**Background**

An educational-toy publisher wants a solar-powered rover building kit for children from eight years up. It sells through large retail chains, which reopen the price every year. Children should build the car, run it outdoors and reuse its pieces in other models.

The maker is a toy firm with moulding presses, a toolroom, printing, die cutting, woodworking, light metalwork and assembly lines. It buys in motors, electronics, wire, fasteners, springs, textiles and packaging.

**Goals**

- 50,000 kits a year, at an ex-works cost of no more than 4 euros without packaging.
- Sunlight is the only supply: 1 V and 0.11 W in full sun (1,000 W/m²).
- On a smooth floor the car starts at 750 W/m² and reaches 0.6 m/s in full sun.
- A child builds it and takes it apart by hand, helped at most by the range's separator lever.
- Bright colour along both flanks, for the shelf.

**Constraints**

- Pieces join the publisher's existing range, which has a 10 mm grid and 8 mm peg holes.
- The built car is at most 250 mm long, 170 mm wide and 80 g. No piece is longer than 170 mm, so that all lie in the tray.
- At least 5 mm of ground clearance.
- It stays together in a crash at full speed and in a fall from a 0.7 m table.
- Toy safety to EN 71-1 and ASTM F963. Use is dry, outdoors, with dust and no lubrication.

## Design

**What 0.11 W can move**

For a margin over the specified 64 g, I assume a 68 g car, which weighs 0.67 N. The axles run dry on a radius of about 2 mm, so with a friction coefficient of 0.3 the bearings take 0.67 × 0.3 × 2 = 0.40 mN m. Rolling at 2% on wheels of 22 mm radius takes 0.67 × 0.02 × 22 = 0.29 mN m. The car needs about 0.7 mN m at the axle.

A flat solar motor gives an estimated 0.45 mN m at the panel's 0.11 A. Direct drive stalls. A 2:1 stage with 10% loss gives 0.81 mN m in full sun but only 0.61 at 750 W/m², so it doesn't start there. A 3:1 stage gives 1.2 and 0.9 mN m.

The grid agrees. With module 1 and a ten-tooth pinion, centres of 10, 20 and 30 mm give 1:1, 3:1 and 5:1. The 5:1 gear would have a tip radius of about 26 mm and strike the floor before the wheels do. The 30-tooth gear has a tip radius of 15.8 mm and leaves 6.2 mm under it.

**A tower over the driven axle**

One moulded chassis would need fewer joints, but it builds only one car. I stack range-sized pieces instead. Two beams lie below, the motor housing stands on them, two more beams sit on top, and the panel stands on a short mount. The motor, a third of the mass, then sits over the driven wheels.

Two rails 50 mm apart run forward at 40 mm above the rear axle and bend down by 30 degrees to the front carrier. A bend near 18 degrees would keep the tower upright. The 150 degree connector also closes a twelve-sided ring, so it is worth more in other models. The price is that the tower leans back by 7 degrees.

With 90 mm rails the car is 222 mm long. Rails of 110 mm would make it about 260 mm, over the limit.

**Sticks for axles and rails**

The car holds 720 mm of 3 mm square stick: one of 150 mm, six of 90 mm and a pin of 30 mm. In steel that is 720 × 9 × 0.00785 = 51 g, which breaks the mass limit. A moulded ABS axle is light but soft. A rear wheel's 0.27 N, 60 mm outside its bearing, bends the overhang by 0.27 × 60³ / (3 × 2,200 × 6.75) = 1.3 mm. Bamboo at about 10,000 MPa bends by 0.3 mm and weighs some 4 g in all. It is sawn from profiled stock and needs no mould, which serves the price.

When the car is lifted by its tower, about 17 g hangs some 140 mm ahead of the rear sockets. That is 23 N mm, or 12 per rail. The stick's section modulus is 4.5 mm³, so the stress is under 3 MPa.

**Joints that a child can undo**

Each peg is hollow and slit, with a 7.9 mm body in the 8 mm hole. Its 8.12 mm collar springs past a 7.84 mm bead, 0.14 mm a side. Some holes that a mould slide forms have no bead, and there the collar grips by its spring alone. Several pieces have notches for the separator lever.

Sticks go into 3.1 mm sockets whose ribs bite 0.2 mm, with a relief slot so that the socket gives. Gears and rings have an eight-pointed star bore. Its blunt lands are 0.12 mm tight and leave the middle of each flat clean. The wheels bite there, on lands only 1.2 mm long, so that a child can pull a wheel off by its rim.

**Motor, pinion and gear**

The bought motor is 24.4 mm across and 12.3 mm long, so it fits a housing two grid pitches wide. It slides in from the front and two barbed frames snap over it. They should hold at least 30 mJ, but a fall from the table gives the motor 0.15 J. So a bamboo pin bars the opening, through an ear on each wall of the housing. It runs below the leads and stands out 9.5 mm on the side away from the gear, where a child can pull it. A moulded cap would add a mould; the pin asks only for a side core at each ear.

In a nose-first fall, 10 N at the front wheels, 59 mm off the line of the rails, bends the two rails by 10 × 59² × 77 / (2 × 10,000 × 6.75) = 20 mm. Even if the motor stops within 10 mm, its 0.15 J comes to 15 N on average and about 30 at the peak. The pin sits 28 degrees below the motor's middle, so the can wedges against the cradle's roof and loads the pin with 47 N. Across 18.5 mm that is 47 × 18.5 / 4 / 4.5 = 48 MPa, about half of what bamboo bears.

The pinion could be pressed straight on the plain 2 mm shaft, but then no child could swap it. Instead the works press on a ribbed adapter, and the pinion's star bore slides over that and clicks.

The car's weight lifts the rear axle by 0.15 to 0.2 mm in its bushings, toward the pinion. The gear's teeth are therefore shifted inward by 0.2 mm, and each gear's teeth are thinned by 0.15 mm. That leaves about 0.3 mm of backlash. The pinion is hollowed below its base circle so that the gear's tips pass. The contact path is then 3.04 mm against a base pitch of 2.95 mm, a contact ratio of 1.03.

**Axles, wheels and front carrier**

Both axles run in acetal bushings with a 4.2 mm bore. The stick is 3.9 mm over its rounded corners. Rings, and the gear at the rear, keep each axle in place with 0.6 mm at the bushings.

At the front, a twin sleeve ties two three-lobed connectors together, and two brackets hang the bushings one pitch below. The 44 mm wheels have thin rims and three pitched blades.

**Panel and leads**

Two cells in series give 1 V. Their 36.4 × 9.6 mm faces catch 0.7 W in full sun, so 0.11 W asks for 16% efficiency. The panel snaps into a tray. A red and a black 1 mm lead are pinched in the tray's front wall, loop down in front of the tower and are soldered to the motor. There is no switch or plug, which saves money. Shade stops the car.

**Seventeen moulds and one cutting die**

At 50,000 kits a year, moulding suits every peg and gear. The structural pieces are ABS, which is stiff and springs at the pegs. The shaft adapter, pinion, gear, bushings and rings are acetal, which runs dry. Repeats keep the number of moulds down: four beams, four bushings, four wheels and three rings. Gears and wheels are fed by pin gates on their faces, which leaves teeth and treads clean.

The coloured flanks could be moulded, but 0.5 mm polypropylene sheet needs only a steel-rule die. One blank folds either way for left and right.

**Order of building**

1. The works solder motor to panel, press on the shaft adapter and snap the panel into its frame.
2. The child puts the upper beams and panel mount on the housing, then fits motor, pin and panel.
3. The lower beams, bushings and pinion follow, then the rear axle with gear, ring and wheels.
4. The rear connectors, finned rails and cross stick come next, then the sloping rails and the finished front carrier.

Any wheel, gear or motor is meant to come out again by hand.

**Check against the brief**

- Supply of 1 V and 0.11 W: met by the panel's rating.
- Start at 750 W/m²: to be tested. I expect 0.9 mN m against 0.7. Rough sticks could need 1.0, and then it fails, so the sticks must be smooth.
- 0.6 m/s: to be tested. The motor's estimated 1,400 rpm would give 1.1 m/s; friction should bring that to 0.7 to 1 m/s.
- Length 222 mm of 250, width 150 mm of 170, longest piece 150 mm of 170: met.
- Mass: 68 g with the margin, of 80 g, met.
- Ground clearance: 6.2 mm against 5 mm, met.
- 10 mm grid and 8 mm holes: met in the drawn sizes. The fit with the range's own pegs and holes isn't shown and must be tried on its pieces.
- Building and taking apart by hand: to be tested. I estimate 25 N to push in a peg and about 30 N for a wheel. The motor's pin must give way to a child's fingers too.
- Crash at full speed: to be tested. The 22 g motor carries 13 mJ, and its catches should hold at least 30.
- Table fall: to be tested. The motor then carries 0.15 J, five times what its catches should hold, but by the sum above the pin keeps it in at half its strength. Drop tests of the whole car must show that its pegs and sticks hold too. The two upper rails are in doubt: they reach about 100 MPa at 15 N and 30 mm, having taken 0.23 J of the car's 0.47 J. What the sloping rails and joints absorb must be worked out first, and stronger rails drawn if that falls short.
- Flank colour: met by two lime fins, each 72 mm long.
- Dry running in dust: to be tested.
- Toy safety: to be tested. Stick corners and blade edges are blunt.
- Cost: not costed. The single gear stage, bamboo, die-cut fins, repeated pieces and missing switch serve it. The sum against 4 euros, and the press hours for 50,000 kits, must be worked out before release.

Other weak spots remain. The child sets gear and rings by eye, because plain sticks have no stops; the kit still needs a 0.6 mm card as a gauge. The contact ratio leaves little room for worn teeth, so the pinion needs a slightly larger tip radius. Spare pull at the rims is only (1.2 − 0.7) / 22 = 0.023 N, or a 3% slope, so grass stops the car.

design.py (build123d, millimetres) builds the pieces and their assembly, and ends with product, the parts list, where each made piece names the folder of its shop programs. Its other words: bodies: what moves as one, the first standing still; joins: how the copies of a body hold; joints: a tree, each at 0 in the pose drawn; couples: gears, screws, belts and cables; rolls: how it runs on the floor; cables: drawn only; order: each copy with the way it comes from, and how far; show: about six seconds of the product at work; along: threaded on before the wire is fixed; yearly: how many are made in a year; spec: the ratings, loads, sizes and flows of such a product; turn: leaves its place by turning; drives: what moves each axis. Part 1 of 2:

FILE: design.py
"""Solar-powered rover: push-together mouldings on a 10 mm grid, bamboo sticks, a 1 V panel and a flat motor geared 3:1 to the rear axle."""

import math

from build123d import *


# The peg system: a slit peg slides into its hole, and its collar clicks behind a bead. Fitting sizes are moulded to +-0.05.
PITCH = 10
HALF = PITCH / 2
HOLE = 8  # the kit's peg hole
LEAD = 0.3  # lead-in of holes, pegs and sockets
PLAY = 0.1  # of every rigid face in its hole or socket
BEAD_D = 0.98 * HOLE  # as much as ABS strips from a core pin
BEAD_RAMP, BEAD_CREST, BEAD_BACK = 2.5, (3.1, 3.4), 3.6  # depths: a long ramp in, a short one out
PEG_D, NECK_D = HOLE - PLAY, BEAD_D - PLAY
PEG_L, PEG_BORE = 4.8, 5.8
PEG_SLIT, SLIT_ROOT = 1.2, 0.4  # width, and where it begins
COLLAR_D = HOLE + 0.12  # drawn into the hole, so that a peg doesn't rattle or swivel; it springs in 0.14 a side over the bead
COLLAR_W, COLLAR_CREST = 3.2, (3.65, 4)  # it stands only on the four corners beside the slit, which give
DRAFT = 0.8
TAPER = math.tan(math.radians(DRAFT))
PRY_W, PRY_DEEP = 2.5, 0.5  # notches for the separator lever

# Sticks and what grips them
STICK = 3
STICK_R = 0.4
SHORT_STICK, LONG_STICK = 90, 150
SOCKET = STICK + PLAY
GRIP = 0.2  # by so much a socket's ribs and a wheel's lands bite into the bamboo
SOCKET_RIB_X, SOCKET_RIB_W = 0.8, 0.5  # two ribs on the roof and two on the floor, each side of the relief slot
SOCKET_GRIP = 6  # the ribs are no longer than a child can push a stick along
SOCKET_CORE = 2
TUBE = 6  # square tube round a socket; its corners slide into a sleeve
SLOT_W, SLOT_END = 1, 2.4  # relief slot that lets a socket give, and how far it stops short of a tube's end
KEY_W, NIB_W = 1.6, 0.8  # a sleeve's two keys bear on the tube's flats, and their nibs click into its slots
SLEEVE_CATCH, TWIN_CATCH = 0.12, 0.08  # how far a nib reaches in; the twin sleeve is the stiffer ring
NIB_AT, NIB_RAMP = SLOT_END + 0.4, 0.8  # a nib's crest from the tube's end, and its ramp
STAR_R, STAR_SLOT = 2.7, 0.8  # star bore of gears and rings: it takes a stick by its corners, or the shaft adapter by its ribs
STAR_FLATS, STAR_CLEAR = STICK - 0.12, 3.3  # its blunt lands grip lightly, and clear the middle of the flats, where the wheels bite
STAR_BOSS = 7.4

# Three-hole beam
BEAM_L = 3 * PITCH
BEAM_W = PITCH - 0.1  # play between neighbours
BEAM_WALL = 1.1
BEAM_TUBE = 9.9
BEAM_SOCKET = 10  # depth
BEAM_POCKET = 2.5

# Motor of the 300 size
MOTOR_D, MOTOR_L, MOTOR_EDGE = 24.4, 12.3, 0.9
MOTOR_CAP_D, MOTOR_CAP_SET = 23.4, 0.3
MOTOR_BOSS, MOTOR_BOSS_H = 6, 1.2
MOTOR_SHAFT, MOTOR_SHAFT_L = 2, 8
MOTOR_SCREW_R, MOTOR_SCREW = 8.5, 2
MOTOR_TAG, MOTOR_TAG_Y, MOTOR_TAG_Z = (1.6, 1.6, 0.4), -10, 1.2  # solder tags
MOTOR_X = 8.2  # its front face

# Motor housing
HOUSING_W, HOUSING_H, HOUSING_BACK = 2 * PITCH, 3 * PITCH, 15
HOUSING_WALL = 1.5
CRADLE_FRONT = 5.5
GEAR_WALL = (0, 13.5), (-6.2, 10), (-10, 4.3)  # front edge of the wall on the gear side
FAR_WALL_FRONT, FAR_WALL_R = -5, 5
BOSS_SLOT = MOTOR_BOSS + 0.1
RIB_W, RIB_H = 1.25, 1
STOP_PLAY, STOP_LEAD = 0.2, (3.5, 2)  # two rails stop the motor's end cap; length and depth of their lead-in
CATCH_W, CATCH_LEG, CATCH_TIP = 14.6, 4.5, -7  # snap frames above and below the can
CATCH_T = 1.6, 0.95  # at the root and at the tip
BARB_Y, BARB_PRELOAD = -5, 0.15  # the barbs lie 24 degrees past the can's crown, and are drawn so far into it: they pull it home
BARB_Z = math.sqrt((MOTOR_D / 2) ** 2 - BARB_Y**2) - BARB_PRELOAD
BACK_POCKET, BACK_SPINE = 8, 8.6
PIN_L, PIN_AT = 30, (-12.6, -6.7)  # a bamboo pin keeps the motor in when the car falls; it passes before the can, below the leads
PIN_X = (HOUSING_W + 1 - PIN_L) / 2  # it ends short of the gear, and stands out on the far side to be pulled
PIN_HOLES = 3.8, 4.1  # the far ear grips its corners, the other lets them pass
PIN_EAR = 16.5, 7.6, -7.2  # reach before the motor's axis, height and middle; it stays below the boss's way in

# Gears
MODULE, PRESSURE_ANGLE = 1, 20
PINION_TEETH, GEAR_TEETH = 10, 30
CENTRES = MODULE * (PINION_TEETH + GEAR_TEETH) / 2
BACKLASH, DEDENDUM = 0.15, 1.35  # off each gear's teeth, and their depth in modules
GEAR_SHIFT = -0.2  # the car's weight lifts the axle so far in its bushings, toward the pinion
PINION_UNDERCUT = 0.1  # its flanks are hollowed below the base circle, where the gear's tips sweep by
GEAR_W, GEAR_WEB, GEAR_RIM_R = 4, 1.6, 12.3
GEAR_SOCKET_R = 10

# Shaft adapter
ADAPTER_RIBS, ADAPTER_RIB_W = 8, STAR_SLOT - PLAY
ADAPTER_TIP = STAR_R - STAR_SLOT / 2 + PLAY  # the ribs' square corners stay clear of the round ends of the star's slots
ADAPTER_ROOT = (STAR_CLEAR - PLAY) / 2
ADAPTER_BORE = MOTOR_SHAFT - 0.04  # held to +-0.015 by its core pin, and pressed on the plain shaft at the works
ADAPTER_HUB, ADAPTER_NOSE = 2, 1  # the hub stops the pinion clear of the housing; the ribs' noses stand beyond it
ADAPTER_L = ADAPTER_HUB + GEAR_W + ADAPTER_NOSE
FINGER_T, FINGER_SLIT, FINGER_CATCH = 0.8, 1, 0.2  # two ribs are freed as fingers, whose barbs keep the pinion on
FINGER_CREST = ADAPTER_HUB + GEAR_W - PLAY / 2 + STAR_R + FINGER_CATCH - ADAPTER_TIP  # a barb's back slopes at 45 degrees, so the pinion pulls off again

# Axle bearings
BUSH_FLANGE = 1.5
BUSH_ROOT = 1  # how far the running bore reaches into the peg
BUSH_BORE = 4.2  # runs on the stick's corners with 0.3 of play
BUSH_GROOVE = 3.1, 4.1, 0.4  # inner radius, outer radius, depth
RING_L, RING_FLANGE_D, RING_FLANGE = 3, 8.4, 1
END_GAP = 0.6  # between a bushing and its gear or ring
GEAR_X = PITCH + BUSH_FLANGE + END_GAP

# Wheel
WHEEL_R, WHEEL_W, RIM_R = 22, 5, 20.8
TREAD, TREAD_BLOCKS, TREAD_BAND = 0.25, 12, 1
HUB_D, HUB_L, HUB_RECESS_D, HUB_RECESS = 8, 7, 6, 1.2
HUB_SLOT = 0.95  # wider slots leave narrow, pointed lands, which bite where no gear or ring has passed
HUB_GRIP, HUB_GUIDE = 1.2, 3.5  # length of these lands, so that a child can pull a wheel off by its rim, and the bore that guides the stick each side of them
BLADES, BLADE_LAND, BLADE_CLOCK = 3, 0.5, -4
BLADE_T = 1.6, 0.9  # on the axis and at the rim: the root bears a knock
BLADE_ROOT, BLADE_TIP, BLADE_H = 4.8, 7.2, 4.8  # widths seen along the axle, and height

# Panel and its mount
PLATE_T = 2
SHOULDER_D = 9.4
FRAME_L, FRAME_W, FRAME_H, FRAME_WALL, FRAME_FLOOR = 41.6, 26, 5, 1.2, 1.5
TAB_X, TAB_W, TAB_REACH, TAB_RISE = 14, 6, 0.85, 0.9
TAB_BARB, TAB_PLAY = 2.5, 0.15  # width of a front tab's barb, and play above the panel
TUCK = 15  # the slant at which the panel goes under the rear hooks
WINDOW_L, WINDOW_W = 7, 1.4
GUIDE_W, NOTCH_W, LEAD_X = 14, 1.6, 2.5
NOTCH_GRIP = 0.8  # the foot of a notch pinches its lead as a strain relief
PANEL_L, PANEL_W, PANEL_T = 38.8, 23.2, 2.8
CELL_L, CELL_W, CELL_GAP, CELL_Y, CELL_T = 36.4, 9.6, 0.4, 0.6, 0.3
BUSBAR_W = 1.2
GRID_LINES, GRID_W = 7, 0.2  # the fine conductors that lead a cell's current to its busbar
PAD = 2, 1.6  # solder pads
LEAD_D = 1

# Frame
RAIL_X, RAIL_Z = 25, 4 * PITCH
SLEEVE_STOP = 1
BRIDGE_L, BRIDGE_SPAN = 22, 2 * PITCH
BRIDGE_SOCKET, BRIDGE_CORE = 5, 5.3  # depths
BRIDGE_SLOT = 5.6  # length
WEB_H, WEB_END, WEB_WAIST, WEB_RIB = 4, 12.6, 7.2, 1
BRIDGE_Y = BEAM_L / 2 + HALF + SLEEVE_STOP + BRIDGE_L / 2
BEND = 30  # of the 150 degree connector
KNEE_REACH, KNEE_TUBE_D, KNEE_TUBE_L, KNEE_CORNER = 13, 7, 15, 0.8
KNEE_SOCKET = 8  # depth
KNEE_FLARE, KNEE_WINDOW, KNEE_WINDOW_R = 2.2, 1.7, 0.6  # the depth at which a socket's roof begins; height and corner radius of its window
KNEE_SLOT, KNEE_TUBE_SLOT = (7.8, 7), 12
KNEE_MOUTH, KNEE_MOUTH_DEEP = 4.8, 1  # round mouths of the cross tube
KNEE_TUBE_GRIP = 2.5  # short ribs each side of its middle, as it is pushed far along the stick
RAIL_Y = BRIDGE_Y - BRIDGE_L / 2 + BRIDGE_SOCKET - SHORT_STICK / 2
KNEE_Y = RAIL_Y - SHORT_STICK / 2 - (KNEE_REACH - KNEE_SOCKET)

# Front carrier; its places are measured down the slope from the cross stick
LOBE_FLANGE, LOBE_WEB = 1.5, 4
PRONG_L, PRONG_SLOT = 10, 7.4
LOBE_HOLE, LOBE_MID_HOLE, PRONG_SOCKET = 6.5, 8.5, 10  # depths
PEG_WINDOW = 2.4, 3.4  # its peg's slit is wider
TWIN_SEAM = 0.4
ANGLE_PLATE, ANGLE_R, ANGLE_WINDOW, ANGLE_POCKET = 2.5, 4, 7, 1.3
SLOPE_RAIL = KNEE_REACH - KNEE_SOCKET + SHORT_STICK / 2
CARRIER = SLOPE_RAIL + SHORT_STICK / 2 - PRONG_SOCKET + PRONG_L + HALF

# Fin
FIN_T, FIN_BEND_R, FIN_L, FIN_TAB, FIN_TAB_R = 0.5, 0.5, 72.4, 11, 2
FIN_KEEL, FIN_KEEL_R = (61.5, -17.2), 24  # corner of the lower edge: back from the front tab, down from the rail
FIN_HOLE = 3.5  # the stick's corners notch it by 0.2, and so key the fin
FIN_Y = BRIDGE_Y - BRIDGE_L / 2 - 0.1 - FIN_L

# The frame stands nose up by as much as brings the front wheels to the floor.
FRONT_Y = KNEE_Y - CARRIER * math.cos(math.radians(BEND)) + PITCH * math.sin(math.radians(BEND))
FRONT_Z = RAIL_Z - CARRIER * math.sin(math.radians(BEND)) - PITCH * math.cos(math.radians(BEND))
TILT = math.degrees(math.atan2(-FRONT_Z, -FRONT_Y))
REAR_TURN, FRONT_TURN = -2, 34
FRONT_CLOCKS = 45, 90  # the front wheels sit in different points of their stars

UP = Align.CENTER, Align.CENTER, Align.MIN
DOWN = Align.CENTER, Align.CENTER, Align.MAX
LEVEL, UPRIGHT = (1, 0, 0), (0, 0, 1)  # the ways in which a slit or a socket lies
HANGING = Rot(180, 0, 0)  # the place of a peg under z = 0


def polar(r, degrees):
    return r * math.cos(math.radians(degrees)), r * math.sin(math.radians(degrees))


def facing(origin, way, across=None):
    """A place whose z axis points that way, and its x axis across."""
    return Plane(origin, x_dir=across, z_dir=way).location


def turned(points):
    """The solid of a (radius, z) outline about z."""
    with BuildPart() as body:
        with BuildSketch(Plane.XZ):
            Polygon(*points, align=None)
        revolve(axis=Axis.Z)
    return body.part


def peg(slit_root=SLIT_ROOT):
    """The kit's hollow peg, standing on z = 0 and slit along x: root, neck and collar."""
    r, neck, collar, bore = PEG_D / 2, NECK_D / 2, COLLAR_D / 2, PEG_BORE / 2
    root, nose, tip = BEAD_RAMP - LEAD, PEG_L - LEAD, neck - LEAD / 3
    with BuildPart() as pin:
        add(turned([(bore + LEAD, BEAD_CREST[1]), (neck, BEAD_CREST[1]), (collar, COLLAR_CREST[0]), (collar, COLLAR_CREST[1]), (tip, PEG_L), (bore + LEAD, PEG_L)]))
        Box(PITCH, COLLAR_W, PEG_L, align=UP, mode=Mode.INTERSECT)
        add(turned([(bore, -PLAY), (r + TAPER * (root + PLAY), -PLAY), (r, root), (neck + TAPER * (BEAD_CREST[1] - BEAD_RAMP), BEAD_RAMP),
                    (neck - TAPER * (nose - BEAD_CREST[1]), nose), (tip, PEG_L), (bore + TAPER * PEG_L, PEG_L)]))
        with Locations((0, 0, slit_root)):
            Box(PITCH, PEG_SLIT, PEG_L, align=UP, mode=Mode.SUBTRACT)
    return pin.part


def hole(depth, bead=True):
    """A blind peg hole from z = 0 down: lead-in, seat and bead, all drafted. In a hole without a bead the collar grips by its spring alone."""
    r = HOLE / 2
    ridge = [(BEAD_D / 2, -BEAD_CREST[1]), (BEAD_D / 2, -BEAD_CREST[0])] if bead else []
    return turned([(0, 0), (0, -depth), (r - TAPER * (depth - BEAD_BACK), -depth), (r, -BEAD_BACK), *ridge,
                   (r, -BEAD_RAMP), (r + TAPER * (BEAD_RAMP - LEAD), -LEAD), (r + LEAD * 2 / 3, 0)])


def through_hole(length, bead=True):
    """Two such holes that meet at z = 0."""
    with BuildPart() as both:
        with Locations(*[facing((0, 0, side * length / 2), (0, 0, side)) for side in (-1, 1)]):
            add(hole(length / 2, bead))
    return both.part


def tube_seat(depth, catch, taper=0):
    """A sleeve's bore for a square tube, from z = 0 down to the tube's end, with a key and a nib at +y and -y."""
    r, key, lean = HOLE / 2, (TUBE + PLAY / 2) / 2, taper * depth / 2
    crest = NIB_AT - depth
    front = crest + NIB_RAMP
    with BuildPart() as room:
        add(turned([(0, 0), (0, -depth), (r - lean, -depth), (r + lean, -LEAD), (r + LEAD * 2 / 3, 0)]))
        with BuildSketch(Plane.YZ):
            Polygon((key, -depth), (HALF, -depth), (HALF, front + LEAD), (key + LEAD, front + LEAD), (key, front), align=None)
            mirror(about=Plane.YZ)
        extrude(amount=KEY_W / 2, both=True, mode=Mode.SUBTRACT)
        with BuildSketch(Plane.YZ):
            Polygon((key, crest - LEAD), (r, crest - LEAD), (r, front), (key, front), (TUBE / 2 - catch, crest), align=None)
            mirror(about=Plane.YZ)
        extrude(amount=NIB_W / 2, both=True, mode=Mode.SUBTRACT)
    return room.part


def socket(depth, cored=0, grip=SOCKET_GRIP, roof_ribs=True):
    """A square socket for a stick, from z = 0 down: lead-in, draft, then a seat with ribs on its floor (-y) and roof. A thinner pin cores out what lies behind its shoulder."""
    seat, wall = max(depth - grip, 2 * LEAD), SOCKET / 2
    crest = wall - (PLAY + GRIP) / (2 if roof_ribs else 1)
    with BuildPart() as room:
        with BuildSketch(Plane.XZ) as section:
            Polygon((0, 0), (0, -depth), (wall, -depth), (wall, -seat), (wall + TAPER * (seat - LEAD), -LEAD), (wall + LEAD, 0), align=None)
            mirror(about=Plane.YZ)
        extrude(amount=SOCKET, both=True)
        with BuildSketch(Plane.YZ):
            add(section.sketch_local)
        extrude(amount=SOCKET, both=True, mode=Mode.INTERSECT)
        with BuildSketch(Plane.XY.offset(-seat)):
            with Locations((-SOCKET_RIB_X, 0), (SOCKET_RIB_X, 0)):
                Polygon((0, -crest), (-SOCKET_RIB_W, crest - SOCKET), (SOCKET_RIB_W, crest - SOCKET), align=None)
            if roof_ribs:
                mirror(about=Plane.XZ)
        extrude(amount=seat - depth, mode=Mode.SUBTRACT)
        with BuildSketch(Plane.YZ):  # the ribs' run-in
            Polygon((-wall, -seat), (PLAY - crest, -seat - 3 * LEAD), (crest - PLAY, -seat - 3 * LEAD), (wall, -seat), align=None)
        extrude(amount=wall, both=True)
        if cored:
            with BuildSketch(Plane.XY.offset(-depth)):
                Rectangle(SOCKET_CORE, SOCKET_CORE)
            extrude(amount=-cored, taper=DRAFT)
    return room.part


def star(length, flats=STAR_FLATS, slot=STAR_SLOT, clear=STAR_CLEAR):
    """The eight-pointed bore with a lead-in at each end, centred on z = 0; clear: the circle that blunts its lands."""
    with BuildPart() as bore:
        with BuildSketch():
            Rectangle(flats, flats)
            Rectangle(flats, flats, rotation=45)
            with PolarLocations(0, 4, angular_range=180):
                SlotOverall(2 * STAR_R, slot)
            if clear:
                Circle(clear / 2)
        extrude(amount=length / 2, both=True)
        with Locations(facing((0, 0, length / 2), (0, 0, 1)), facing((0, 0, -length / 2), (0, 0, -1))):
            Cone(flats / 2, flats / 2 + 2 * LEAD, 2 * LEAD, align=DOWN)
    return bore.part


def tube(length):
    """A square tube's outside from z = 0 up; its corners are rounded to a peg's size, and end in a lead-in."""
    r = PEG_D / 2
    with BuildPart() as square:
        Box(TUBE, TUBE, length, align=UP)
        add(turned([(0, 0), (r, 0), (r, length - 1.5 * LEAD), (r - LEAD, length), (0, length)]), mode=Mode.INTERSECT)
    return square.part


def barrel(d, length):
    """A round body centred on z = 0, drafted both ways from its middle."""
    end = d / 2 - length / 2 * TAPER
    return turned([(0, -length / 2), (end, -length / 2), (d / 2, 0), (end, length / 2), (0, length / 2)])


def involute_teeth(module, teeth, shift=0.0, backlash=0.0, dedendum=1.25, undercut=0.0):
    """A spur gear's outline, with a tooth on +x."""
    angle, pitch_r = math.radians(PRESSURE_ANGLE), module * teeth / 2
    base, tip, root = pitch_r * math.cos(angle), pitch_r + module * (1 + shift), pitch_r - module * (dedendum - shift)
    thick = module * (math.pi / 2 + 2 * shift * math.tan(angle)) - backlash

    def half(r):
        a = math.acos(min(base / r, 1))
        return math.degrees(thick / 2 / pitch_r + math.tan(angle) - angle - math.tan(a) + a)

    form = base + undercut / 2  # where the involute begins
    neck = (root + form) / 2
    radii = [form + (tip - form) * (k / 4) ** 1.5 for k in range(5)]
    with BuildSketch() as outline:
        with BuildLine():
            for k in range(teeth):
                at, step = 360 * k / teeth, 360 / teeth
                for side in (-1, 1):
                    foot, start = polar(root, at + side * half(root)), polar(form, at + side * half(form))
                    if undercut:
                        ThreePointArc(foot, polar(neck, at + side * (half(neck) - math.degrees(undercut / neck))), start)
                    else:
                        Line(foot, start)
                    Spline(*[polar(r, at + side * half(r)) for r in radii])
                ThreePointArc(polar(tip, at - half(tip)), polar(tip, at), polar(tip, at + half(tip)))
                ThreePointArc(polar(root, at + half(root)), polar(root, at + step / 2), polar(root, at + step - half(root)))
        make_face()
    return outline.sketch


def stick(length):
    with BuildPart() as rod:
        with BuildSketch(Plane.YZ):
            RectangleRounded(STICK, STICK, STICK_R)
        extrude(amount=length / 2, both=True)
    return rod.part


def make_long_stick():
    return stick(LONG_STICK)


def make_short_stick():
    return stick(SHORT_STICK)


def make_motor_pin():
    return stick(PIN_L)


def beam_pockets():
    """The core-outs between the beam's walls and its three tubes."""
    with BuildPart() as pockets:
        with BuildSketch(Plane.XY.offset(HALF), Plane.XY.offset(-HALF).rotated((0, 180, 0))):
            with Locations((0, BEAM_WALL - BEAM_L / 2)):
                Rectangle(BEAM_W - 2 * BEAM_WALL, BEAM_L - HALF - BEAM_WALL, align=(Align.CENTER, Align.MIN))
        extrude(amount=-BEAM_POCKET)
        with Locations(facing((0, -BEAM_L / 2, 0), (0, 1, 0))):
            Cylinder(BEAM_TUBE / 2, BEAM_L / 2, align=UP, mode=Mode.SUBTRACT)
        Cylinder(BEAM_TUBE / 2, PITCH, rotation=(0, 90, 0), mode=Mode.SUBTRACT)
        with Locations((0, PITCH, 0)):
            Cylinder(HALF + 0.1, PITCH, mode=Mode.SUBTRACT)
    return pockets.part


def beam_peg():
    return facing((0, BEAM_L / 2, 0), (0, 1, 0), LEVEL)


def make_beam():
    """Socket in front, a hole across the middle, an upright hole and a peg behind."""
    waist = BEAM_W / 2
    side = waist - HALF * TAPER
    with BuildPart() as beam:
        with BuildSketch(Plane.XZ):
            Polygon((side, -HALF), (waist, 0), (side, HALF), (-side, HALF), (-waist, 0), (-side, -HALF), align=None)
        extrude(amount=BEAM_L / 2, both=True)
        add(beam_pockets(), mode=Mode.SUBTRACT)
        with Locations(facing((0, -BEAM_L / 2, 0), (0, -1, 0))):
            add(hole(BEAM_SOCKET, bead=False), mode=Mode.SUBTRACT)
        add(through_hole(PITCH, bead=False), rotation=(0, 90, 0), mode=Mode.SUBTRACT)
        with Locations((0, PITCH, 0)):
            add(through_hole(PITCH), mode=Mode.SUBTRACT)
        with Locations(beam_peg()):
            add(peg())
    return beam.part


def housing_room():
    """What the motor slides through, drafted toward the front."""
    with BuildPart() as room:
        for y in (-PIN_EAR[0] - 1, HOUSING_BACK):
            with BuildSketch(Plane.XZ.offset(-y)):
                Rectangle(HOUSING_W - 2 * HOUSING_WALL - 2 * TAPER * (y - CRADLE_FRONT), MOTOR_D + 0.04 - 2 * TAPER * y)
        loft(ruled=True)
        with BuildSketch(Plane.YZ):
            with Locations((CRADLE_FRONT, 0)):
                Rectangle(HOUSING_H, HOUSING_H, align=(Align.MAX, Align.CENTER))
            Circle(MOTOR_D / 2)
        extrude(amount=HOUSING_W, both=True, mode=Mode.INTERSECT)
    return room.part


def housing_back_pockets():
    with BuildPart() as pockets:
        with BuildSketch(Plane.XZ.offset(-HOUSING_BACK)):
            Rectangle(HOUSING_W - 2 * HOUSING_WALL, HOUSING_H - 2 * HOUSING_WALL)
        extrude(amount=BACK_POCKET, taper=1)
        Cylinder(MOTOR_D / 2 + HOUSING_WALL, HOUSING_W, rotation=(0, 90, 0), mode=Mode.SUBTRACT)
        Box(HOUSING_W, 2 * HOUSING_H, BACK_SPINE, mode=Mode.SUBTRACT)
    return pockets.part


def housing_rails():
    """Two rails on the far wall stop the motor's end cap, and ramps at their front ends steer it in."""
    inner, can = HOUSING_W / 2 - HOUSING_WALL, MOTOR_D / 2
    crest, (run, drop) = MOTOR_X - MOTOR_L - STOP_PLAY, STOP_LEAD
    with BuildPart() as rails:
        with BuildSketch(Plane.XZ.offset(-can)):
            with Locations(*[(crest + 0.1, side * (BOSS_SLOT / 2 + 1)) for side in (-1, 1)]):
                Rectangle(crest + inner + 1.2, RIB_W + 0.2, align=(Align.MAX, Align.CENTER))
        extrude(amount=can - FAR_WALL_FRONT, taper=DRAFT)
        with BuildSketch():
            Polygon((crest - drop, FAR_WALL_FRONT), (crest + drop, FAR_WALL_FRONT), (crest + drop, FAR_WALL_FRONT + 2 * run), align=None)
        extrude(amount=can, both=True, mode=Mode.SUBTRACT)
    return rails.part


def housing_pegs(way):
    """Places of the two pegs that point that way: up, down, or out of the far wall."""
    if way[2]:
        return [facing((x, PITCH, way[2] * HOUSING_H / 2), way, LEVEL) for x in (-HALF, HALF)]
    return [facing((-HOUSING_W / 2, y, 0), way, UPRIGHT) for y in (0, PITCH)]


def make_motor_housing():
    """A cradle that is open to the front, with two ears for the pin that bars it; the origin lies on the motor's axis."""
    top, inner, can = HOUSING_H / 2, HOUSING_W / 2 - HOUSING_WALL, MOTOR_D / 2
    front = GEAR_WALL[-1][0]
    with BuildPart() as housing:
        with Locations((0, CRADLE_FRONT, 0)):
            Box(HOUSING_W, HOUSING_BACK - CRADLE_FRONT, HOUSING_H, align=(Align.CENTER, Align.MIN, Align.CENTER))
        # wall on the gear side
        with BuildSketch(Plane.YZ.offset(inner)):
            with BuildLine():
                Polyline((HOUSING_BACK, 0), (HOUSING_BACK, top), (0, top), GEAR_WALL[0])
                ThreePointArc(*GEAR_WALL)
                Line(GEAR_WALL[-1], (front, 0))
                mirror(about=Plane.XZ)
            make_face()
        extrude(amount=HOUSING_WALL)
        # far wall
        with BuildSketch(Plane.YZ.offset(-inner)) as far:
            with Locations((FAR_WALL_FRONT, 0)):
                Rectangle(HOUSING_BACK - FAR_WALL_FRONT, HOUSING_H, align=(Align.MIN, Align.CENTER))
            fillet(far.vertices().group_by(Axis.X)[0], FAR_WALL_R)
        extrude(amount=-HOUSING_WALL)
        # ears for the pin
        reach, high, middle = PIN_EAR
        with BuildSketch(Plane.YZ.offset(inner), Plane.YZ.offset(-HOUSING_W / 2)):
            with Locations((-reach / 2, middle)):
                RectangleRounded(reach, high, 2)
        extrude(amount=HOUSING_WALL)
        # draft round the pegs, between the walls on which the beams seat
        with BuildSketch(Plane.YZ):
            Polygon((CRADLE_FRONT, top - TAPER * (PITCH - CRADLE_FRONT)), (PITCH, top), (HOUSING_BACK, top - TAPER * (HOUSING_BACK - PITCH)), (HOUSING_BACK, top + 1), (CRADLE_FRONT, top + 1), align=None)
            mirror(about=Plane.XZ)
        extrude(amount=inner, both=True, mode=Mode.SUBTRACT)
        # snap frames
        with BuildSketch(Plane.YZ):
            Polygon((CATCH_TIP, BARB_Z), (CRADLE_FRONT, BARB_Z), (CRADLE_FRONT, can + CATCH_T[0]), (CATCH_TIP, can + CATCH_T[1]), align=None)
            mirror(about=Plane.XZ)
        extrude(amount=CATCH_W / 2, both=True)
        with Locations((0, (CRADLE_FRONT + BARB_Y) / 2, 0)):
            Box(CATCH_W - 2 * CATCH_LEG, CRADLE_FRONT - BARB_Y, HOUSING_H, mode=Mode.SUBTRACT)
        add(housing_room(), mode=Mode.SUBTRACT)
        add(housing_back_pockets(), mode=Mode.SUBTRACT)
        with BuildSketch(Plane.YZ):
            Polygon((CATCH_TIP, can + 0.2), (BARB_Y - LEAD, BARB_Z), (BARB_Y, BARB_Z), (BARB_Y, can + 0.2), align=None)
            mirror(about=Plane.XZ)
        extrude(amount=CATCH_W / 2 - CATCH_LEG, both=True)
        add(housing_rails())
        # the slot for the motor's boss, between two ribs
        with BuildSketch(Plane.YZ.offset(HOUSING_W / 2)):
            with Locations(*[((front + HOUSING_BACK) / 2, side * (BOSS_SLOT + RIB_W) / 2) for side in (-1, 1)]):
                Rectangle(HOUSING_BACK - front, RIB_W)
        extrude(amount=RIB_H)
        with BuildSketch(Plane.YZ.offset(inner - LEAD)):
            SlotCenterPoint((front, 0), (0, 0), BOSS_SLOT)
            Polygon((front, -BOSS_SLOT / 2 - LEAD), (front + 1, -BOSS_SLOT / 2), (front + 1, BOSS_SLOT / 2), (front, BOSS_SLOT / 2 + LEAD), align=None)
        extrude(amount=HALF, mode=Mode.SUBTRACT)
        # the pin's holes, with a lead-in on the far side
        with Locations(facing((-HOUSING_W / 2, *PIN_AT), (-1, 0, 0))):
            Cylinder(PIN_HOLES[0] / 2, HALF, align=DOWN, mode=Mode.SUBTRACT)
            Cone(PIN_HOLES[0] / 2, PIN_HOLES[0] / 2 + LEAD, LEAD, align=DOWN, mode=Mode.SUBTRACT)
        with Locations(facing((HOUSING_W / 2, *PIN_AT), (1, 0, 0))):
            Cylinder(PIN_HOLES[1] / 2, HALF, align=DOWN, mode=Mode.SUBTRACT)
        with Locations(*housing_pegs((0, 0, 1)), *housing_pegs((0, 0, -1)), *housing_pegs((-1, 0, 0))):
            add(peg())
    return housing.part


def adapter_pegs():
    """Places of the two-to-one adapter's upper peg, and of the two below."""
    return [facing((0, 0, PLATE_T), (0, 0, 1), LEVEL), *[facing((x, 0, 0), (0, 0, -1), LEVEL) for x in (-HALF, HALF)]]


def make_two_to_one_adapter():
    with BuildPart() as adapter:
        with BuildSketch():
            SlotOverall(2 * PITCH, PITCH)
        extrude(amount=PLATE_T)
        with Locations((-PITCH, 0, 0), (PITCH, 0, 0)):
            Box(2 * PRY_DEEP, PRY_W, 2 * PRY_DEEP, mode=Mode.SUBTRACT)
        with Locations(*adapter_pegs()):
            add(peg())
    return adapter.part


def connector_peg(side):
    return facing((side * HALF, 0, 0), (side, 0, 0), UPRIGHT)


def make_one_hole_connector():
    with BuildPart() as connector:
        add(barrel(PITCH, PITCH))
        Cylinder(SHOULDER_D / 2, PITCH, rotation=(0, 90, 0))
        with Locations(connector_peg(-1), connector_peg(1)):
            add(peg())
        add(through_hole(PITCH), mode=Mode.SUBTRACT)
    return connector.part


def frame_windows():
    """A window under each rear hook, and a slot that frees the whole front wall to bow out"""
    middle = FRAME_W / 2 - FRAME_WALL + 0.15 - WINDOW_W / 2
    with BuildPart() as windows:
        with BuildSketch():
            with Locations((-TAB_X, middle), (TAB_X, middle)):
                Rectangle(WINDOW_L, WINDOW_W)
            with Locations((0, -middle)):
                Rectangle(FRAME_L - 2 * FRAME_WALL - 0.4, WINDOW_W)
        extrude(amount=FRAME_FLOOR + PANEL_T + TAB_PLAY, taper=DRAFT)
    return windows.part


def make_panel_frame():
    """A tray with a guide for the leads and a peg beneath. The panel is tucked under the rear hooks and snaps past the front barbs."""
    inner, seat, top = FRAME_W / 2 - FRAME_WALL, FRAME_FLOOR + PANEL_T + TAB_PLAY, FRAME_H + TAB_RISE
    hook = (inner - TAB_REACH, seat), (inner + 1, seat), (inner + 1, top), (inner + 0.1, top), (inner - TAB_REACH, seat + 0.5)
    with BuildPart() as frame:
        with BuildSketch():
            RectangleRounded(FRAME_L, FRAME_W, 0.5)
        extrude(amount=FRAME_H, taper=DRAFT)
        with Locations((0, -inner - 0.5, FRAME_H)):
            Box(GUIDE_W, 1, TAB_RISE, align=UP)
        with Locations(*[(x, -inner - 0.5, FRAME_H) for x in (-TAB_X, TAB_X)]):
            Box(TAB_W, 1, TAB_RISE, align=UP)
        with BuildSketch(Plane.XY.offset(FRAME_FLOOR)):
            Rectangle(FRAME_L - 2 * FRAME_WALL, 2 * inner)
        extrude(amount=FRAME_H, taper=-DRAFT, mode=Mode.SUBTRACT)
        with BuildSketch(Plane.XZ.offset(inner)):
            with Locations(*[(x, FRAME_FLOOR + PANEL_T) for x in (-LEAD_X, LEAD_X)]):
                Rectangle(NOTCH_GRIP, FRAME_H, align=(Align.CENTER, Align.MIN))
            with Locations(*[(x, top) for x in (-LEAD_X, LEAD_X)]):
                Polygon((-NOTCH_W / 2, 0), (0, -2 * TAB_RISE), (NOTCH_W / 2, 0), align=None)
        extrude(amount=1.5 * FRAME_WALL, both=True, mode=Mode.SUBTRACT)
        with BuildSketch(Plane.YZ.offset(-TAB_X - TAB_W / 2), Plane.YZ.offset(TAB_X - TAB_W / 2)):
            Polygon(*hook, align=None)
        extrude(amount=TAB_W)
        with BuildSketch(Plane.YZ.offset(TAB_W / 2 - TAB_X - TAB_BARB), Plane.YZ.offset(TAB_X - TAB_W / 2)):
            Polygon(*[(-y, z) for y, z in hook[::-1]], align=None)
        extrude(amount=TAB_BARB)
        add(frame_windows(), mode=Mode.SUBTRACT)
        with Locations(HANGING):
            add(peg())
    return frame.part


def cell_faces():
    with BuildSketch() as cells:
        with Locations((0, CELL_Y)):
            with GridLocations(0, CELL_W + CELL_GAP, 1, 2):
                Rectangle(CELL_L, CELL_W)
    return cells.sketch


def conductor_faces():
    """A grid and a busbar on each cell, and the two solder pads at the front edge."""
    with BuildSketch() as conductors:
        with Locations(((CELL_L - BUSBAR_W) / 2, CELL_Y)):
            with GridLocations(0, CELL_W + CELL_GAP, 1, 2):
                Rectangle(BUSBAR_W, CELL_W)
        with Locations((BUSBAR_W / 4, CELL_Y)):
            with GridLocations(0, CELL_W + CELL_GAP, 1, 2):
                with GridLocations(0, CELL_W / GRID_LINES, 1, GRID_LINES):
                    Rectangle(CELL_L - BUSBAR_W / 2, GRID_W)
        with Locations(*[(x, (PAD[1] - PANEL_W) / 2 + 0.2) for x in (-LEAD_X, LEAD_X)]):
            Rectangle(*PAD)
    return conductors.sketch


def make_panel_board():
    with BuildPart() as board:
        with BuildSketch():
            RectangleRounded(PANEL_L, PANEL_W, 0.5)
        extrude(amount=PANEL_T)
        with BuildSketch(Plane.XY.offset(PANEL_T)):
            add(cell_faces())
            add(conductor_faces())
        extrude(amount=-CELL_T, mode=Mode.SUBTRACT)
    return board.part


def make_panel_cells():
    with BuildPart() as cells:
        with BuildSketch(Plane.XY.offset(PANEL_T)):
            add(cell_faces())
        extrude(amount=-CELL_T)
        with BuildSketch(Plane.XY.offset(PANEL_T)):
            add(conductor_faces())
        extrude(amount=-CELL_T / 3, mode=Mode.SUBTRACT)
    return cells.part


def make_panel_conductors():
    with BuildPart() as conductors:
        with BuildSketch(Plane.XY.offset(PANEL_T)):
            add(conductor_faces())
        extrude(amount=-CELL_T / 3)
        with BuildSketch(Plane.XY.offset(PANEL_T)):
            add(conductor_faces())
            add(cell_faces(), mode=Mode.SUBTRACT)
        extrude(amount=-CELL_T)
    return conductors.part


def make_motor():
    """Front face on z = 0, shaft toward +z; the solder tags sit at the rim of the end cap."""
    with BuildPart() as motor:
        Cylinder(MOTOR_D / 2, MOTOR_L - MOTOR_CAP_SET, align=DOWN)
        fillet(motor.faces().sort_by(Axis.Z)[-1].edges(), MOTOR_EDGE)
        with Locations((0, 0, -MOTOR_L)):
            Cylinder(MOTOR_CAP_D / 2, MOTOR_CAP_SET, align=UP)
        with Locations((0, 0, -MOTOR_L / 2)):
            Cylinder(MOTOR_BOSS / 2, MOTOR_L + 2 * MOTOR_BOSS_H)
        with Locations((0, 0, MOTOR_BOSS_H)):
            Cylinder(MOTOR_SHAFT / 2 + 0.02, MOTOR_L + MOTOR_BOSS_H, align=DOWN, mode=Mode.SUBTRACT)
        with PolarLocations(MOTOR_SCREW_R, 2):
            Cylinder(MOTOR_SCREW / 2, 3, align=DOWN, mode=Mode.SUBTRACT)
        with Locations(*[(side * MOTOR_TAG_Z, MOTOR_TAG_Y, -MOTOR_L) for side in (-1, 1)]):
            Box(*MOTOR_TAG[::-1], align=DOWN)
    return motor.part


def make_motor_shaft():
    with BuildPart() as shaft:
        with Locations((0, 0, MOTOR_SHAFT_L)):
            Cylinder(MOTOR_SHAFT / 2, MOTOR_SHAFT_L + MOTOR_L - 0.1, align=DOWN)
        chamfer(shaft.edges().group_by(Axis.Z)[-1], 0.2)
    return shaft.part


def make_shaft_adapter():
    """A hub and eight ribs, which slide into a star bore and drive it by their flanks; the two along x are barbed fingers."""
    tip, bore, face = ADAPTER_TIP, ADAPTER_BORE / 2, ADAPTER_HUB + GEAR_W + PLAY / 2
    nose, heel = tip - LEAD / 2, tip - FINGER_T
    with BuildPart() as adapter:
        with BuildSketch():
            Circle(ADAPTER_ROOT)
            with PolarLocations(0, ADAPTER_RIBS // 2, angular_range=180):
                Rectangle(2 * STAR_R, ADAPTER_RIB_W)
        extrude(amount=ADAPTER_L)
        add(turned([(0, 0), (tip, 0), (tip, ADAPTER_L - LEAD), (nose, ADAPTER_L), (0, ADAPTER_L)]), mode=Mode.INTERSECT)
        Cylinder(tip, ADAPTER_HUB, align=UP)
        with BuildSketch(Plane.XZ):
            Polygon((heel, face - PLAY), (tip, face - PLAY), (STAR_R + FINGER_CATCH, FINGER_CREST), (nose, ADAPTER_L), (heel, ADAPTER_L), align=None)
            mirror(about=Plane.YZ)
        extrude(amount=ADAPTER_RIB_W / 2, both=True)
        with Locations((0, 0, ADAPTER_HUB)):
            Box(2 * heel, FINGER_SLIT, ADAPTER_L, align=UP, mode=Mode.SUBTRACT)
        add(turned([(0, 0), (bore + LEAD, 0), (bore, LEAD), (bore, ADAPTER_L), (0, ADAPTER_L)]), mode=Mode.SUBTRACT)
    return adapter.part


def make_pinion():
    with BuildPart() as pinion:
        extrude(involute_teeth(MODULE, PINION_TEETH, 0, BACKLASH, DEDENDUM, PINION_UNDERCUT), GEAR_W / 2, both=True)
        add(star(GEAR_W), mode=Mode.SUBTRACT)
    return pinion.part


def make_gear():
    """Rim, web and hub, with five more star sockets for crank sticks."""
    sockets = [(0, 0), *[polar(GEAR_SOCKET_R, a) for a in (45, 135, 225, 315)], (-polar(GEAR_SOCKET_R, 45)[0], 0)]
    with BuildPart() as gear:
        extrude(involute_teeth(MODULE, GEAR_TEETH, GEAR_SHIFT, BACKLASH, DEDENDUM), GEAR_W / 2, both=True)
        with BuildSketch(Plane.XY.offset(GEAR_WEB / 2), Plane.XY.offset(-GEAR_W / 2)):
            Circle(GEAR_RIM_R)
            with Locations(*sockets):
                Circle(STAR_BOSS / 2, mode=Mode.SUBTRACT)
        extrude(amount=(GEAR_W - GEAR_WEB) / 2, mode=Mode.SUBTRACT)
        with Locations(*sockets):
            add(star(GEAR_W), mode=Mode.SUBTRACT)
    return gear.part


def make_bushing():
    """The flange stands on z = 0, with a peg below it; the axle runs in the flange and the peg's root."""
    (groove_in, groove_out, groove), r = BUSH_GROOVE, BUSH_BORE / 2
    with BuildPart() as bushing:
        add(turned([(r + LEAD, -BUSH_ROOT), (PEG_D / 2 - LEAD, -BUSH_ROOT), (PEG_D / 2 - LEAD, 0), (HALF, 0), (HALF, BUSH_FLANGE - 0.2), (HALF - 0.2, BUSH_FLANGE),
                    (r + LEAD, BUSH_FLANGE), (r, BUSH_FLANGE - LEAD), (r, LEAD - BUSH_ROOT)]))
        with Locations(HANGING):
            add(peg(BUSH_ROOT))
        with BuildSketch(Plane.XY.offset(BUSH_FLANGE)):
            Circle(groove_out)
            Circle(groove_in, mode=Mode.SUBTRACT)
        extrude(amount=-groove, mode=Mode.SUBTRACT)
    return bushing.part


def make_retaining_ring():
    with BuildPart() as ring:
        Cylinder(RING_FLANGE_D / 2, RING_FLANGE, align=UP)
        Cylinder(STAR_BOSS / 2, RING_L, align=UP)
        chamfer(ring.edges().group_by(Axis.Z)[-1], 0.2)
        with Locations((0, 0, RING_L / 2)):
            add(star(RING_L), mode=Mode.SUBTRACT)
    return ring.part


def blade_width(r):
    return BLADE_ROOT + (BLADE_TIP - BLADE_ROOT) * (r - HUB_D / 2) / (RIM_R - HUB_D / 2)


def blade_ramp():
    """The wedge beneath a blade's high edge, up which the mould's parting climbs."""
    high = (BLADE_H - BLADE_LAND) / 2
    with BuildPart() as ramp:
        for r in (0, WHEEL_R):
            half = blade_width(r) / 2
            with BuildSketch(Plane.YZ.offset(r)):
                Polygon((0, 0), (half + BLADE_LAND, 0), (half + 0.1, high), (half - 0.1, high), align=None)
        loft(ruled=True)
        Cylinder(RIM_R + 0.5, WHEEL_W, mode=Mode.INTERSECT)
        Cylinder(HUB_D / 2 - 0.5, WHEEL_W, mode=Mode.SUBTRACT)
    return ramp.part


def blade_heels():
    """Draft on hub and rim within that wedge"""
    lean, hub = 2 * TAPER * WHEEL_W, HUB_D / 2
    with BuildPart() as heels:
        add(blade_ramp())
        add(turned([(hub, 0), (RIM_R, 0), (RIM_R - lean, WHEEL_W), (hub + lean, WHEEL_W)]), mode=Mode.SUBTRACT)
    return heels.part


def blade():
    """Along +x; it rises through the rim's width, right-handed, and its edges are blunt."""
    high = BLADE_H / 2
    with BuildPart() as vane:
        for r, thick in zip((0, WHEEL_R), BLADE_T):
            half = blade_width(r) / 2
            rise = math.atan2(high, half)
            flat = (thick / math.cos(rise) - BLADE_LAND) / math.tan(rise)
            with BuildSketch(Plane.YZ.offset(r)):
                Polygon((-half, -high), (flat - half, -high), (half, high - BLADE_LAND), (half, high), (half - flat, high), (-half, BLADE_LAND - high), align=None)
        loft(ruled=True)
        Cylinder(RIM_R + 0.4, WHEEL_W, mode=Mode.INTERSECT)
        Cylinder(HUB_D / 2 - 0.4, WHEEL_W, mode=Mode.SUBTRACT)
        with Locations(Rot(0, 0, 0), Rot(180, 0, 0)):
            add(blade_heels())
    return vane.part


def hub_relief():
    """Cuts a wheel's lands back to guides at both ends of its star, with a ramp up to each land; centred on z = 0."""
    guide, land, end = HUB_GUIDE / 2, HUB_GRIP / 2, (HUB_L - HUB_RECESS) / 2
    return turned([(0, -end), (guide, -end), (guide, -land - LEAD), (STICK / 2, -land), (STICK / 2, land), (guide, land + LEAD), (guide, end), (0, end)])


def make_wheel():
    """A thin rim with staggered tread blocks, three pitched blades and a star hub that is recessed at -z."""
    block = 180 / TREAD_BLOCKS
    with BuildPart() as wheel:
        Cylinder(WHEEL_R, WHEEL_W)
        for side in (-1, 1):
            with BuildSketch(Plane.XY.offset(side * (WHEEL_W + TREAD_BAND) / 4)):
                with PolarLocations(0, TREAD_BLOCKS, start_angle=side * block / 2):
                    Polygon((0, 0), polar(WHEEL_R + 1, -block / 2), polar(WHEEL_R + 1, block / 2), align=None)
                Circle(WHEEL_R - TREAD, mode=Mode.SUBTRACT)
            extrude(amount=(WHEEL_W - TREAD_BAND) / 4, both=True, mode=Mode.SUBTRACT)
        Cylinder(RIM_R, WHEEL_W, mode=Mode.SUBTRACT)
        add(barrel(HUB_D, HUB_L))
        with PolarLocations(0, BLADES, start_angle=BLADE_CLOCK):
            add(blade())
        with Locations((0, 0, -HUB_L / 2)):
            Cone(HUB_RECESS_D / 2 + 0.05, HUB_RECESS_D / 2 - 0.05, HUB_RECESS, align=UP, mode=Mode.SUBTRACT)
        with Locations((0, 0, HUB_RECESS / 2)):
            add(star(HUB_L - HUB_RECESS, STICK - GRIP, HUB_SLOT, clear=0), mode=Mode.SUBTRACT)
            add(hub_relief(), mode=Mode.SUBTRACT)
    return wheel.part


def make_sleeve():
    """Takes a beam's peg at -z and a bridge connector's tube at +z."""
    with BuildPart() as sleeve:
        add(barrel(PITCH, PITCH))
        with Locations(facing((0, 0, -HALF), (0, 0, -1))):
            add(hole(HALF), mode=Mode.SUBTRACT)
        with Locations((0, 0, HALF)):
            add(tube_seat(HALF - SLEEVE_STOP, SLEEVE_CATCH, TAPER), mode=Mode.SUBTRACT)
        Cylinder(PEG_BORE / 2, PITCH, mode=Mode.SUBTRACT)
        with Locations((0, 0, -HALF), (0, 0, HALF)):
            Cylinder(PRY_DEEP, 2 * PITCH, rotation=(0, 90, 0), mode=Mode.SUBTRACT)
    return sleeve.part


def web_outline(inset=0):
    """The bridge's waisted web, between the inner walls of its two tubes."""
    span = (BRIDGE_SPAN - TUBE) / 2
    sag = (WEB_END - WEB_WAIST) / 2
    r = (span**2 + sag**2) / (2 * sag)
    with BuildSketch() as web:
        Rectangle(2 * span, WEB_END)
        with Locations(*[(0, side * (WEB_WAIST / 2 + r)) for side in (-1, 1)]):
            Circle(r + inset, mode=Mode.SUBTRACT)
    return web.sketch


def bridge_mouths(side):
    """Places at the mouths of the bridge's two sockets on that side."""
    return [facing((x, side * BRIDGE_L / 2, 0), (0, side, 0), LEVEL) for x in (-BRIDGE_SPAN / 2, BRIDGE_SPAN / 2)]


def make_bridge_connector():
    """The H: two square tubes with a socket at each end, and a trussed web with a star socket."""
    tubes = -BRIDGE_SPAN / 2, BRIDGE_SPAN / 2
    with BuildPart() as bridge:
        with Locations(*[facing((x, 0, 0), (0, side, 0)) for x in tubes for side in (-1, 1)]):
            add(tube(BRIDGE_L / 2))
        with BuildSketch():
            add(web_outline())
            add(web_outline(WEB_RIB), mode=Mode.SUBTRACT)
            Rectangle(BRIDGE_SPAN - TUBE, WEB_RIB)
            Circle(WEB_WAIST / 2 - 0.05)
        extrude(amount=WEB_H / 2, both=True)
        add(star(WEB_H), mode=Mode.SUBTRACT)
        with Locations(*bridge_mouths(-1), *bridge_mouths(1)):
            add(socket(BRIDGE_SOCKET, BRIDGE_CORE), mode=Mode.SUBTRACT)
        with BuildSketch():
            with GridLocations(BRIDGE_SPAN, BRIDGE_L - 2 * SLOT_END - BRIDGE_SLOT, 2, 2):
                SlotOverall(BRIDGE_SLOT, SLOT_W, rotation=90)
        extrude(amount=TUBE, both=True, mode=Mode.SUBTRACT)
    return bridge.part


def knee_arms():
    """Places at the mouths of the 150 degree connector's two sockets, with y toward the roof."""
    return [Rot(0, 0, turn) * Rot(90 + BEND / 2, 0, 0) * Pos(0, 0, KNEE_REACH) for turn in (0, 180)]


def knee_point(depth, height):
    """(y, z) of a point at that depth in the socket at +y, and that height above its axis."""
    place = knee_arms()[1] * Pos(0, height, -depth)
    return place.position.Y, place.position.Z


def knee_socket():
    """A rail socket, from z = 0 down: two ribs on its floor press the stick against its flat roof, which flares at the mouth."""
    roof = STICK / 2
    with BuildPart() as room:
        with Locations((0, -PLAY / 2)):
            add(socket(KNEE_SOCKET, roof_ribs=False))
        with BuildSketch(Plane.YZ):
            Polygon((0, 0), (0, -KNEE_FLARE), (roof, -KNEE_FLARE), (roof + KNEE_FLARE * math.tan(math.radians(BEND / 2 + DRAFT)), 0), align=None)
        extrude(amount=SOCKET / 2 + PLAY, both=True)
    return room.part


def knee_windows(reach=TUBE):
    """A window in one side wall of each rail socket, through which a blade forms the roof"""
    roof, sill, start = STICK / 2, STICK / 2 - KNEE_WINDOW, KNEE_FLARE - KNEE_WINDOW_R
    with BuildPart() as windows:
        with BuildSketch(Plane.YZ.offset(SOCKET / 2)) as window:
            Polygon(knee_point(KNEE_SOCKET, sill), knee_point(start, sill), knee_point(start, roof), knee_point(KNEE_SOCKET, roof), align=None)
            fillet(window.vertices().sort_by(Axis.X)[-2:], KNEE_WINDOW_R)
            mirror(about=Plane.YZ)
        extrude(amount=reach, dir=(-1, 0, 0))
    return windows.part


def knee_ends():
    """Places at the ends of its cross tube, square to the upper rail."""
    return [Rot(-BEND / 2, 0, 0) * facing((side * KNEE_TUBE_L / 2, 0, 0), (side, 0, 0), (0, 1, 0)) for side in (-1, 1)]


def knee_bore():
    """Half of the cross tube's bore, from z = 0 down: a round mouth, then a socket."""
    with BuildPart() as bore:
        add(socket(KNEE_TUBE_L / 2, grip=KNEE_TUBE_GRIP))
        add(turned([(0, 0), (0, -2 * KNEE_MOUTH_DEEP), (STICK / 2, -2 * KNEE_MOUTH_DEEP), (KNEE_MOUTH / 2 - PLAY, -KNEE_MOUTH_DEEP), (KNEE_MOUTH / 2, 0)]))
    return bore.part


def knee_slots():
    """The relief slots in the sockets' roofs, down to the sockets' axes."""
    with BuildPart() as slots:
        with BuildSketch():
            with GridLocations(0, 2 * KNEE_SLOT[0], 1, 2):
                SlotOverall(KNEE_SLOT[1], SLOT_W, rotation=90)
        extrude(amount=KNEE_TUBE_D, both=True)
        with BuildSketch(Plane.YZ):
            Polygon((0, 0), polar(2 * KNEE_REACH, 180 + BEND / 2), (0, -KNEE_REACH), polar(2 * KNEE_REACH, -BEND / 2), align=None)
        extrude(amount=TUBE, both=True, mode=Mode.SUBTRACT)
    return slots.part


def make_knee_connector():
    """The 150 degree connector: two rail sockets, and a tube along x for the cross stick."""
    with BuildPart() as knee:
        Cylinder(KNEE_TUBE_D / 2, KNEE_TUBE_L, rotation=(0, 90, 0))
        for mouth in knee_arms():
            with BuildSketch(Plane(mouth)):
                RectangleRounded(TUBE, TUBE, KNEE_CORNER)
            extrude(amount=-KNEE_REACH)
        with Locations(*knee_arms()):
            add(knee_socket(), mode=Mode.SUBTRACT)
        add(knee_windows(), mode=Mode.SUBTRACT)
        with Locations(*knee_ends()):
            add(knee_bore(), mode=Mode.SUBTRACT)
        add(knee_slots(), mode=Mode.SUBTRACT)
        with BuildSketch():
            SlotOverall(KNEE_TUBE_SLOT, SLOT_W)
        extrude(amount=KNEE_TUBE_D, both=True, mode=Mode.SUBTRACT)
    return knee.part


def lobes(count, flanges):
    """A row of round lobes along x with their axes along y, a web between them and end plates at these y."""
    with BuildPart() as row:
        with BuildSketch(Plane.XZ):
            with GridLocations(PITCH, 0, count, 1):
                Circle(HALF)
            Rectangle((count - 1) * PITCH, LOBE_WEB)
        extrude(amount=HALF, both=True)
        with BuildSketch(*[Plane.XZ.offset(-y) for y in flanges]):
            SlotOverall(count * PITCH, PITCH)
        extrude(amount=LOBE_FLANGE / 2, both=True)
    return row.part


def u_peg():
    return facing((0, -HALF, 0), (0, -1, 0), LEVEL)


def u_mouths():
    """Places at the mouths of the prongs' sockets."""
    return [facing((x, HALF + PRONG_L, 0), (0, 1, 0), LEVEL) for x in (-PITCH, PITCH)]


def make_u_connector():
    """Three lobes; behind, two square prongs with stick sockets; in front, two holes and a split peg."""
    with BuildPart() as u:
        add(lobes(3, [LOBE_FLANGE / 2 - HALF]))
        Box(3 * PITCH - 2 * PLAY, PITCH, PITCH, mode=Mode.INTERSECT)  # small flats keep the gate's scar off the neighbour
        with BuildSketch(Plane.YZ):
            Polygon((HALF, 0), (HALF - TAPER * PITCH, PITCH), (PITCH, 0), (HALF - TAPER * PITCH, -PITCH), align=None)
        extrude(amount=2 * PITCH, both=True, mode=Mode.SUBTRACT)
        with Locations(*[facing((x, HALF - 1, 0), (0, 1, 0)) for x in (-PITCH, PITCH)]):
            add(tube(PRONG_L + 1))
        with Locations(u_peg()):
            add(peg())
        with Locations((0, -HALF - PEG_L, 0)):
            Box(PITCH, 2 * PEG_WINDOW[1], PEG_WINDOW[0], mode=Mode.SUBTRACT)
        with Locations(*[facing((x, -HALF, 0), (0, -1, 0)) for x in (-PITCH, PITCH)]):
            add(hole(LOBE_HOLE), mode=Mode.SUBTRACT)
        with Locations(facing((0, HALF, 0), (0, 1, 0))):
            add(hole(LOBE_MID_HOLE), mode=Mode.SUBTRACT)
        with Locations(*u_mouths()):
            add(socket(PRONG_SOCKET), mode=Mode.SUBTRACT)
        with BuildSketch():
            with Locations(*[(x, HALF + PRONG_L - SLOT_END - PRONG_SLOT / 2) for x in (-PITCH, PITCH)]):
                SlotOverall(PRONG_SLOT, SLOT_W, rotation=90)
        extrude(amount=TUBE, both=True, mode=Mode.SUBTRACT)
    return u.part

def make_twin_sleeve():
    """It clicks over the inner prongs from +y, and ties the two U connectors together."""
    with BuildPart() as twin:
        add(lobes(2, [side * (HALF - LOBE_FLANGE / 2) for side in (-1, 1)]))
        Box(2 * PITCH, PITCH, LOBE_WEB)
        with Locations(*[facing((x, -HALF, 0), (0, -1, 0), LEVEL) for x in (-HALF, HALF)]):
            add(tube_seat(PRONG_L, TWIN_CATCH), mode=Mode.SUBTRACT)
        with Locations((0, 0, -HALF), (0, 0, HALF)):
            Box(2 * TWIN_SEAM / math.sqrt(2), PITCH, 2 * TWIN_SEAM / math.sqrt(2), rotation=(0, 45, 0), mode=Mode.SUBTRACT)
    return twin.part


def angle_peg():
    return facing((0, -HALF, PITCH), (0, 1, 0), LEVEL)


def make_angle_adapter():
    """The 90 degree adapter: a plate with a peg along y, and one pitch below it an eye along x at the origin."""
    eye = HALF - HALF * TAPER
    with BuildPart() as angle:
        with BuildSketch(Plane.XZ.offset(HALF)) as plate:
            with Locations((0, HALF)):
                Rectangle(PITCH, 2 * PITCH)
            fillet(plate.vertices().group_by(Axis.Y)[-1], ANGLE_R)
        extrude(amount=ANGLE_PLATE)
        with BuildSketch(Plane.YZ):
            Circle(eye)
            Polygon((-HALF, -HALF), (0, -eye), (0, eye), (-HALF, HALF), align=None)  # the eye
        extrude(amount=HALF, both=True)
        with Locations(angle_peg()):
            add(peg())
        add(through_hole(PITCH, bead=False), rotation=(0, 90, 0), mode=Mode.SUBTRACT)
        with BuildSketch(Plane.XZ.offset(HALF + ANGLE_PLATE)):
            RectangleRounded(ANGLE_WINDOW, ANGLE_WINDOW, 1)
        extrude(amount=-ANGLE_POCKET, mode=Mode.SUBTRACT)
        with Locations((0, -HALF, PITCH + HALF)):
            Box(PRY_W, 2 * PRY_DEEP, 2 * PRY_DEEP, mode=Mode.SUBTRACT)
    return angle.part


def fin(side):
    """A blade along y with a tab folded inward at each end; the origin lies on the rail, at the front tab."""
    out, fold = FIN_TAB / 2, FIN_BEND_R + FIN_T
    with BuildPart() as sheet:
        with BuildSketch() as plan:
            with Locations((0, FIN_L / 2)):
                Rectangle(FIN_TAB, FIN_L)
            fillet(plan.vertices().group_by(Axis.X)[-1 if side > 0 else 0], fold)
            with Locations((side * (-FIN_T - FIN_TAB / 2), FIN_L / 2)):
                RectangleRounded(2 * FIN_TAB, FIN_L - 2 * FIN_T, FIN_BEND_R, mode=Mode.SUBTRACT)
        extrude(amount=FIN_TAB / 2, both=True)
        fillet(sheet.edges().filter_by(Axis.Y).group_by(Axis.X)[0 if side > 0 else -1], FIN_TAB_R)
        with BuildSketch(Plane.YZ.offset(side * (out - FIN_T / 2))) as keel:
            Polygon((fold, -out), FIN_KEEL, (FIN_L - fold, -out), align=None)
            fillet(keel.vertices().sort_by(Axis.Y)[0], FIN_KEEL_R)
        extrude(amount=FIN_T / 2, both=True)
        Cylinder(FIN_HOLE / 2, 3 * FIN_L, rotation=(90, 0, 0), mode=Mode.SUBTRACT)
    return sheet.part


def make_left_fin():
    return fin(1)


def make_right_fin():
    return fin(-1)


# Places: the tower's origin is the rear axle, the slope's is the cross stick.
TOWER = Pos(0, 0, WHEEL_R) * Rot(-TILT, 0, 0)
SLOPE = TOWER * Pos(0, KNEE_Y, RAIL_Z) * Rot(BEND, 0, 0)
ALONG_X = Rot(0, 90, 0)
REAR_AXLE = TOWER * Rot(REAR_TURN, 0, 0)
FRONT_AXLE = TOWER * Pos(0, FRONT_Y, FRONT_Z) * Rot(FRONT_TURN, 0, 0)
MOTOR_AXIS = TOWER * Pos(0, 0, CENTRES)
ROTOR = MOTOR_AXIS * Rot(180 / PINION_TEETH - REAR_TURN * GEAR_TEETH / PINION_TEETH, 0, 0)
MOUNT_Z = RAIL_Z + HALF + PLATE_T
FRAME = TOWER * Pos(0, PITCH, MOUNT_Z + PITCH)
PANEL = FRAME * Pos(0, 0, FRAME_FLOOR)
SIDES = 1, -1

if __name__ == "__main__":
    beam, bushing, ring, wheel, short_stick = make_beam(), make_bushing(), make_retaining_ring(), make_wheel(), make_short_stick()
    sleeve, bridge, knee, u_connector, angle_adapter = make_sleeve(), make_bridge_connector(), make_knee_connector(), make_u_connector(), make_angle_adapter()
